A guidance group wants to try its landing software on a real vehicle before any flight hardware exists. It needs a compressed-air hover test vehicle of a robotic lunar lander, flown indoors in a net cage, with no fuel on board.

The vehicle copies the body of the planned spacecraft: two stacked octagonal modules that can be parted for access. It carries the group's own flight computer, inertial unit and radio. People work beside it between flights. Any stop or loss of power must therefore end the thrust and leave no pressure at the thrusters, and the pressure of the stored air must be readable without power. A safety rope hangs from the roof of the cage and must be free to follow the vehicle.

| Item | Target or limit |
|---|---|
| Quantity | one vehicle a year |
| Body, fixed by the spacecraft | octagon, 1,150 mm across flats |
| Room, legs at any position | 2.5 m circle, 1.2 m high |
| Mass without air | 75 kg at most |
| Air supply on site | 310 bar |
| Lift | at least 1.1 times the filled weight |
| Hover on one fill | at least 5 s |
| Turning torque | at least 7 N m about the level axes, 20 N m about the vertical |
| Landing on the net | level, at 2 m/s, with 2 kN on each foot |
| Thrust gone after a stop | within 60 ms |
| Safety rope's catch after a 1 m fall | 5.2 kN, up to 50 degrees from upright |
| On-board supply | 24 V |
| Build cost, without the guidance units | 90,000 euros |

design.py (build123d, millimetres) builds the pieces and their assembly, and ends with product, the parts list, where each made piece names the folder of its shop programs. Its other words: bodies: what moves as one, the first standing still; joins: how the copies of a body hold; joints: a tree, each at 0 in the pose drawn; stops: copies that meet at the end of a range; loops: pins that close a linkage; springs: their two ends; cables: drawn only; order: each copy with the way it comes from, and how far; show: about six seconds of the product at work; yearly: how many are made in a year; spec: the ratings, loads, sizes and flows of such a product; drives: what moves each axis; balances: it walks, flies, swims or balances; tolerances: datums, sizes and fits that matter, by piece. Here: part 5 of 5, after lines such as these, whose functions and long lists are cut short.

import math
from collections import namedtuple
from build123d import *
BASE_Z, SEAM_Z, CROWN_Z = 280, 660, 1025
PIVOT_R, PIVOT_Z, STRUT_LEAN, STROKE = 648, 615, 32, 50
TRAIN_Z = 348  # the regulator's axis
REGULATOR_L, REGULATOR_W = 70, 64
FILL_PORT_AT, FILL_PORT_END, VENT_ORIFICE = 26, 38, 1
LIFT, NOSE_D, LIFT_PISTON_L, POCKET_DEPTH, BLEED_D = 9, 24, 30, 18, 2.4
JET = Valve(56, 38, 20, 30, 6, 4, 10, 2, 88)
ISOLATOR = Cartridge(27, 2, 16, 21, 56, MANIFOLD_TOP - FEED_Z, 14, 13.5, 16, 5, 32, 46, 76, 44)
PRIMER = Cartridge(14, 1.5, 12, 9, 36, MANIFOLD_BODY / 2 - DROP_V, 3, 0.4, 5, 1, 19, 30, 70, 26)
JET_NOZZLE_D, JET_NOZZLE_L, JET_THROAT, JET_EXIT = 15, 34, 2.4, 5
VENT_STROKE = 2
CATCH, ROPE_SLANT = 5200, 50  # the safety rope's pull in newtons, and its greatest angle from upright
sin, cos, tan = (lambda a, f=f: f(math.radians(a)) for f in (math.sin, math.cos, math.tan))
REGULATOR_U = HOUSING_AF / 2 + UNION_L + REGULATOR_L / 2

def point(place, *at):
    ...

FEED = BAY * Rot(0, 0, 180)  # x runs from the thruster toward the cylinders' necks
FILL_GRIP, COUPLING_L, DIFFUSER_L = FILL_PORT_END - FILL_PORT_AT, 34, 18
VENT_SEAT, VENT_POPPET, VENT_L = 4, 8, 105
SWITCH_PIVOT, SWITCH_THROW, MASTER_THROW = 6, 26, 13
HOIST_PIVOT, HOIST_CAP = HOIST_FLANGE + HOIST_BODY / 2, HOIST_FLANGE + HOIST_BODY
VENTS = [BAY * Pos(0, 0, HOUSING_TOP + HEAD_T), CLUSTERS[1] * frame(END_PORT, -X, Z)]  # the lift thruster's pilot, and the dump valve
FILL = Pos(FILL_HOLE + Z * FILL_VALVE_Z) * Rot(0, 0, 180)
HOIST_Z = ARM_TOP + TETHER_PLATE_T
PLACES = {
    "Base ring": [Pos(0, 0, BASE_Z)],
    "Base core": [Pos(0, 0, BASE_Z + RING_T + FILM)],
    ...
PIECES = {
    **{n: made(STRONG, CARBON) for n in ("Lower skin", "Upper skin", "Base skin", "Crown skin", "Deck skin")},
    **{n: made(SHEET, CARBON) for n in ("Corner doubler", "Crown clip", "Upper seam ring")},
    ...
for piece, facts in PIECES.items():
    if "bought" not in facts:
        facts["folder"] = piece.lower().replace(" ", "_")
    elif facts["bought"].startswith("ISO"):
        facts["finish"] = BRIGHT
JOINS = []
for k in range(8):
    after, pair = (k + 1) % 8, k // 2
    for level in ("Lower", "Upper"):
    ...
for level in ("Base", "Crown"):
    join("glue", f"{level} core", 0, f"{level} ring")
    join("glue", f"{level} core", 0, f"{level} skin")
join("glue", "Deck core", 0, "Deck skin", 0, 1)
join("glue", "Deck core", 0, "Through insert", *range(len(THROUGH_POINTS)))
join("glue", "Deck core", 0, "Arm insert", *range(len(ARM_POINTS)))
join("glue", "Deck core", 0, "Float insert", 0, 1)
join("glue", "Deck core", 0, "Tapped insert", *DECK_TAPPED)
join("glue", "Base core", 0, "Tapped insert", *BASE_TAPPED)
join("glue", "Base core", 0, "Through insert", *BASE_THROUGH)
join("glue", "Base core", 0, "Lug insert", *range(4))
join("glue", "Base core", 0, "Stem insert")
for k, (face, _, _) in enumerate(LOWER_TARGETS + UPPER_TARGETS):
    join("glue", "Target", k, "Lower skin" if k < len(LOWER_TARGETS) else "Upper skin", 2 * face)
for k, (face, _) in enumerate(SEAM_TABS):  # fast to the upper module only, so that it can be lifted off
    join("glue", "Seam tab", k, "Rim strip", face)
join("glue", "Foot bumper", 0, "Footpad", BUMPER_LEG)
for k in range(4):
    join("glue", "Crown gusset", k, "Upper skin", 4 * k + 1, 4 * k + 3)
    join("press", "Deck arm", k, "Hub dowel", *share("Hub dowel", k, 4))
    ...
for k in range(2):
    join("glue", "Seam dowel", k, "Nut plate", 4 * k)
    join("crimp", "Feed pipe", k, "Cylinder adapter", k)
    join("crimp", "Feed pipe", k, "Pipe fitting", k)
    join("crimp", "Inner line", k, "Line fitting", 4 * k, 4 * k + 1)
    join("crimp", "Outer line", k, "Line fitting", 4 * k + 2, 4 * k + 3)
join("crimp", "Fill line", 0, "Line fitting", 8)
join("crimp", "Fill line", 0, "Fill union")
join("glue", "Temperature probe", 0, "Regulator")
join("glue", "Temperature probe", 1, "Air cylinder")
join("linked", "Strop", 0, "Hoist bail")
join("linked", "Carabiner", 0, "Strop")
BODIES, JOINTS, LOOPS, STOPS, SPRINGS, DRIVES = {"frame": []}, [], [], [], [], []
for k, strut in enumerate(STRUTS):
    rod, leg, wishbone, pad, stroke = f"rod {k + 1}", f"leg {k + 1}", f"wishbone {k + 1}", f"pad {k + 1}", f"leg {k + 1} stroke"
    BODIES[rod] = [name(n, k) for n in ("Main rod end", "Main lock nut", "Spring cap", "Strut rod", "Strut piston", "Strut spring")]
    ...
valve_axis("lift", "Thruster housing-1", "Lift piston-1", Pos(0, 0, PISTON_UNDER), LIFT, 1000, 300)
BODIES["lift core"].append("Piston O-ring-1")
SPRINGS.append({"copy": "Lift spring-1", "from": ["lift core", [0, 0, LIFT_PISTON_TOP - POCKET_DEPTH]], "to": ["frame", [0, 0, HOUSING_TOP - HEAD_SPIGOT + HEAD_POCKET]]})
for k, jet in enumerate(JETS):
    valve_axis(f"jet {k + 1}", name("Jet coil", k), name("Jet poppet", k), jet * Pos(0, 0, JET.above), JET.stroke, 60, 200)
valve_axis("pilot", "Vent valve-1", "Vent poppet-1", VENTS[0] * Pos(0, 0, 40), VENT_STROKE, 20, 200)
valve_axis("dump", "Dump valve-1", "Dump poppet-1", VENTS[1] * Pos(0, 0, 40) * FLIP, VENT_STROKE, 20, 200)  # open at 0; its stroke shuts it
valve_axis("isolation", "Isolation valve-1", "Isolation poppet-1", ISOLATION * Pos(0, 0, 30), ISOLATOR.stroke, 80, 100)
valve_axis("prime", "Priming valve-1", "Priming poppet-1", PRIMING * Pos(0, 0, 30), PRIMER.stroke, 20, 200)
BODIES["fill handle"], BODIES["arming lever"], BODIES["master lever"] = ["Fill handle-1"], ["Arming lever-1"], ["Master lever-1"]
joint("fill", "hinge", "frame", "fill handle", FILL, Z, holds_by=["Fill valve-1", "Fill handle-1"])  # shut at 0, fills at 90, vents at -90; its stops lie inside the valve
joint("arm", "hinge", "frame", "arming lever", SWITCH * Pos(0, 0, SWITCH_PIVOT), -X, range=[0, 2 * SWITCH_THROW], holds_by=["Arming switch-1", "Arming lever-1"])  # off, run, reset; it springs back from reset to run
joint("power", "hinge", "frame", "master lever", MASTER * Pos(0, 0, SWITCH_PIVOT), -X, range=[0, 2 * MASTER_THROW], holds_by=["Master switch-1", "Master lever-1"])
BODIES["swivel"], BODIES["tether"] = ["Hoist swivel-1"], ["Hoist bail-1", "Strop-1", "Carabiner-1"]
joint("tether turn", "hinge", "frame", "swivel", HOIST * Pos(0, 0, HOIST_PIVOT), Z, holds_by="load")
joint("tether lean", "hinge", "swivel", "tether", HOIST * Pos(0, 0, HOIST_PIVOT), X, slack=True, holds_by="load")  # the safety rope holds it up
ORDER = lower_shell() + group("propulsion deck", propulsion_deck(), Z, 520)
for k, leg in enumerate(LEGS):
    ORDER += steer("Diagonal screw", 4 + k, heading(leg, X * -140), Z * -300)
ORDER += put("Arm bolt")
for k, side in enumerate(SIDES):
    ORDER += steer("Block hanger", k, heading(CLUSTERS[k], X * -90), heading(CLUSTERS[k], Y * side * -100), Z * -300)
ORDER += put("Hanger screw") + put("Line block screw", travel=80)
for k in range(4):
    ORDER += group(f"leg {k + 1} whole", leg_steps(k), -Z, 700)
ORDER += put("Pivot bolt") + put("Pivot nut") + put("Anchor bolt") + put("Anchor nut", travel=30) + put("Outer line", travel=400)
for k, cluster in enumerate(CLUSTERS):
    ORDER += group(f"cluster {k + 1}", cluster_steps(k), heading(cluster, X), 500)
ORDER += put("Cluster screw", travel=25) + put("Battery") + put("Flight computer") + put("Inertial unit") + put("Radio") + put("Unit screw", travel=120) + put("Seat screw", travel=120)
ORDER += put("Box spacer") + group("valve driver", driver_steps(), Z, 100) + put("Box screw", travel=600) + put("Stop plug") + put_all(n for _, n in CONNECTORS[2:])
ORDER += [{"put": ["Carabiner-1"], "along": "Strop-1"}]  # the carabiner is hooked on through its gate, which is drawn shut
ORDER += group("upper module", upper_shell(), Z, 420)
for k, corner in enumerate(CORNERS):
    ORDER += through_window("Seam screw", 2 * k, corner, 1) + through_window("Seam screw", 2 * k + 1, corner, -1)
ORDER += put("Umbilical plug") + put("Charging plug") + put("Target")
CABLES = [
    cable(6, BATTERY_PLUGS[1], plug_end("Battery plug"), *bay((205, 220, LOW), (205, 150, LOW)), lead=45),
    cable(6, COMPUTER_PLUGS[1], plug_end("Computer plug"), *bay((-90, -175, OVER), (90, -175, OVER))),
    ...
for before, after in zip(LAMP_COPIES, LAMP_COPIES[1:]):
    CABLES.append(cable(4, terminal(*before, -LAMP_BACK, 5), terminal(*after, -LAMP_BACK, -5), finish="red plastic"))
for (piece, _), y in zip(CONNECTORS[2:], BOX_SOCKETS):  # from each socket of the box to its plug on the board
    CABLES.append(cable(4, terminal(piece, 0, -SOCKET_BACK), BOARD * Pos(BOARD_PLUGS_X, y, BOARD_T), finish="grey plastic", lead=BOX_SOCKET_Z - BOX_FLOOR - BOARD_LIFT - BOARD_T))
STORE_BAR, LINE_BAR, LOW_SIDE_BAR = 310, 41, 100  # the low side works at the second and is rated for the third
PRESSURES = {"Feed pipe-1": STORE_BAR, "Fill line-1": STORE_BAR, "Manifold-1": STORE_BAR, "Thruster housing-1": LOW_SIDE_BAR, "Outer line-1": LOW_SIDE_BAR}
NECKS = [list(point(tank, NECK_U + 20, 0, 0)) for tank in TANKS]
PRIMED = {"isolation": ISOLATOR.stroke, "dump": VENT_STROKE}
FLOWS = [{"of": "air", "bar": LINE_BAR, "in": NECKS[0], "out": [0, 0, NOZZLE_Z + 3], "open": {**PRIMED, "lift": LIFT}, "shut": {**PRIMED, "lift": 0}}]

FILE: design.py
FLOWS += [{"of": "air", "bar": LINE_BAR, "in": NECKS[k // 3], "out": list(point(nozzle, 0, 0, JET_NOZZLE_L - 1)),
           "open": {**PRIMED, f"jet {k + 1}": JET.stroke}, "shut": {**PRIMED, f"jet {k + 1}": 0}} for k, nozzle in ((0, PLACES["Level nozzle"][0]), (5, PLACES["Jet nozzle"][1]))]
FLOWS += [{"of": "air", "bar": LINE_BAR, "in": list(point(FEED, REGULATOR_U + REGULATOR_L / 2, 0, TRAIN_Z)), "out": list(point(VENTS[1], 0, 9, VENT_SEAT + 3.5)),
           "open": {"dump": 0}, "shut": {"dump": VENT_STROKE}}]
FLOWS += [{"of": "air", "bar": STORE_BAR, "in": list(point(FILL, FILL_PORT_END + COUPLING_L - 2, 0, 0)), "out": NECKS[1], "open": {"fill": 90}, "shut": {"fill": 0}}]


def all_legs(stroke):
    return {f"leg {k + 1} stroke": stroke for k in range(4)}


def jets(lift, *which):
    return {f"jet {k}": lift for k in which}


product = {
    "name": "Lunar lander",
    "yearly": 1,
    "pieces": PIECES,
    "bodies": BODIES,
    "joins": JOINS,
    "tolerances": {"together": [["Hub plate", "Deck arm"], ["Tether plate", "Deck arm"]]},
    "joints": JOINTS,
    "loops": LOOPS,
    "stops": STOPS,
    "springs": SPRINGS,
    "drives": DRIVES,
    "balances": True,
    "cables": CABLES,
    "order": ORDER,
    "show": [
        {"move": {"power": 2 * MASTER_THROW, **all_legs(30)}, "seconds": 0.5},
        {"light": True, "seconds": 0.3},
        {"move": {"arm": 2 * SWITCH_THROW}, "seconds": 0.3},
        {"move": {"arm": SWITCH_THROW, "dump": VENT_STROKE}, "seconds": 0.2},
        {"move": {"prime": PRIMER.stroke}, "seconds": 0.3},
        {"move": {"prime": 0, "isolation": ISOLATOR.stroke}, "seconds": 0.3},
        {"move": {"pilot": VENT_STROKE, "lift": LIFT, **all_legs(0)}, "seconds": 0.8},
        {"move": {**jets(JET.stroke, 1, 4, 3), "tether turn": 45, "tether lean": 15}, "seconds": 0.9},
        {"move": {**jets(0, 1, 4, 3), **jets(JET.stroke, 2, 5, 6), "tether turn": -45, "tether lean": -15}, "seconds": 0.9},
        {"move": {"pilot": 0, "lift": 0, **jets(0, 2, 5, 6), **all_legs(STROKE), "tether turn": 0, "tether lean": 0}, "seconds": 0.7},
        {"move": {"isolation": 0, "dump": 0, **all_legs(10)}, "seconds": 0.6},
        {"move": {"arm": 0, "fill": 90, **all_legs(0)}, "seconds": 0.8},
    ],
    "spec": {
        "grams": 59000,
        "size": [2050, 2050, CROWN_Z],
        "volts": 24,
        # A landing, the same on each leg; full thrust; a fall of 1 m, filled, caught by the safety rope, upright and at the greatest slant
        "loads": [{"on": on, "newtons": newtons, "way": [0, 0, 1]} for on, newtons in (("Footpad-1", 2000), ("Lift nozzle-1", 1050), ("Strop-1", CATCH))]
                 + [{"on": "Hoist bolt-1", "newtons": CATCH, "way": [sin(ROPE_SLANT), 0, cos(ROPE_SLANT)], "at": [0, 0, HOIST_Z + HOIST_PIVOT]}]
                 + [{"in": n, "bar": bar} for n, bar in PRESSURES.items()],
        "flows": FLOWS,
    },
}
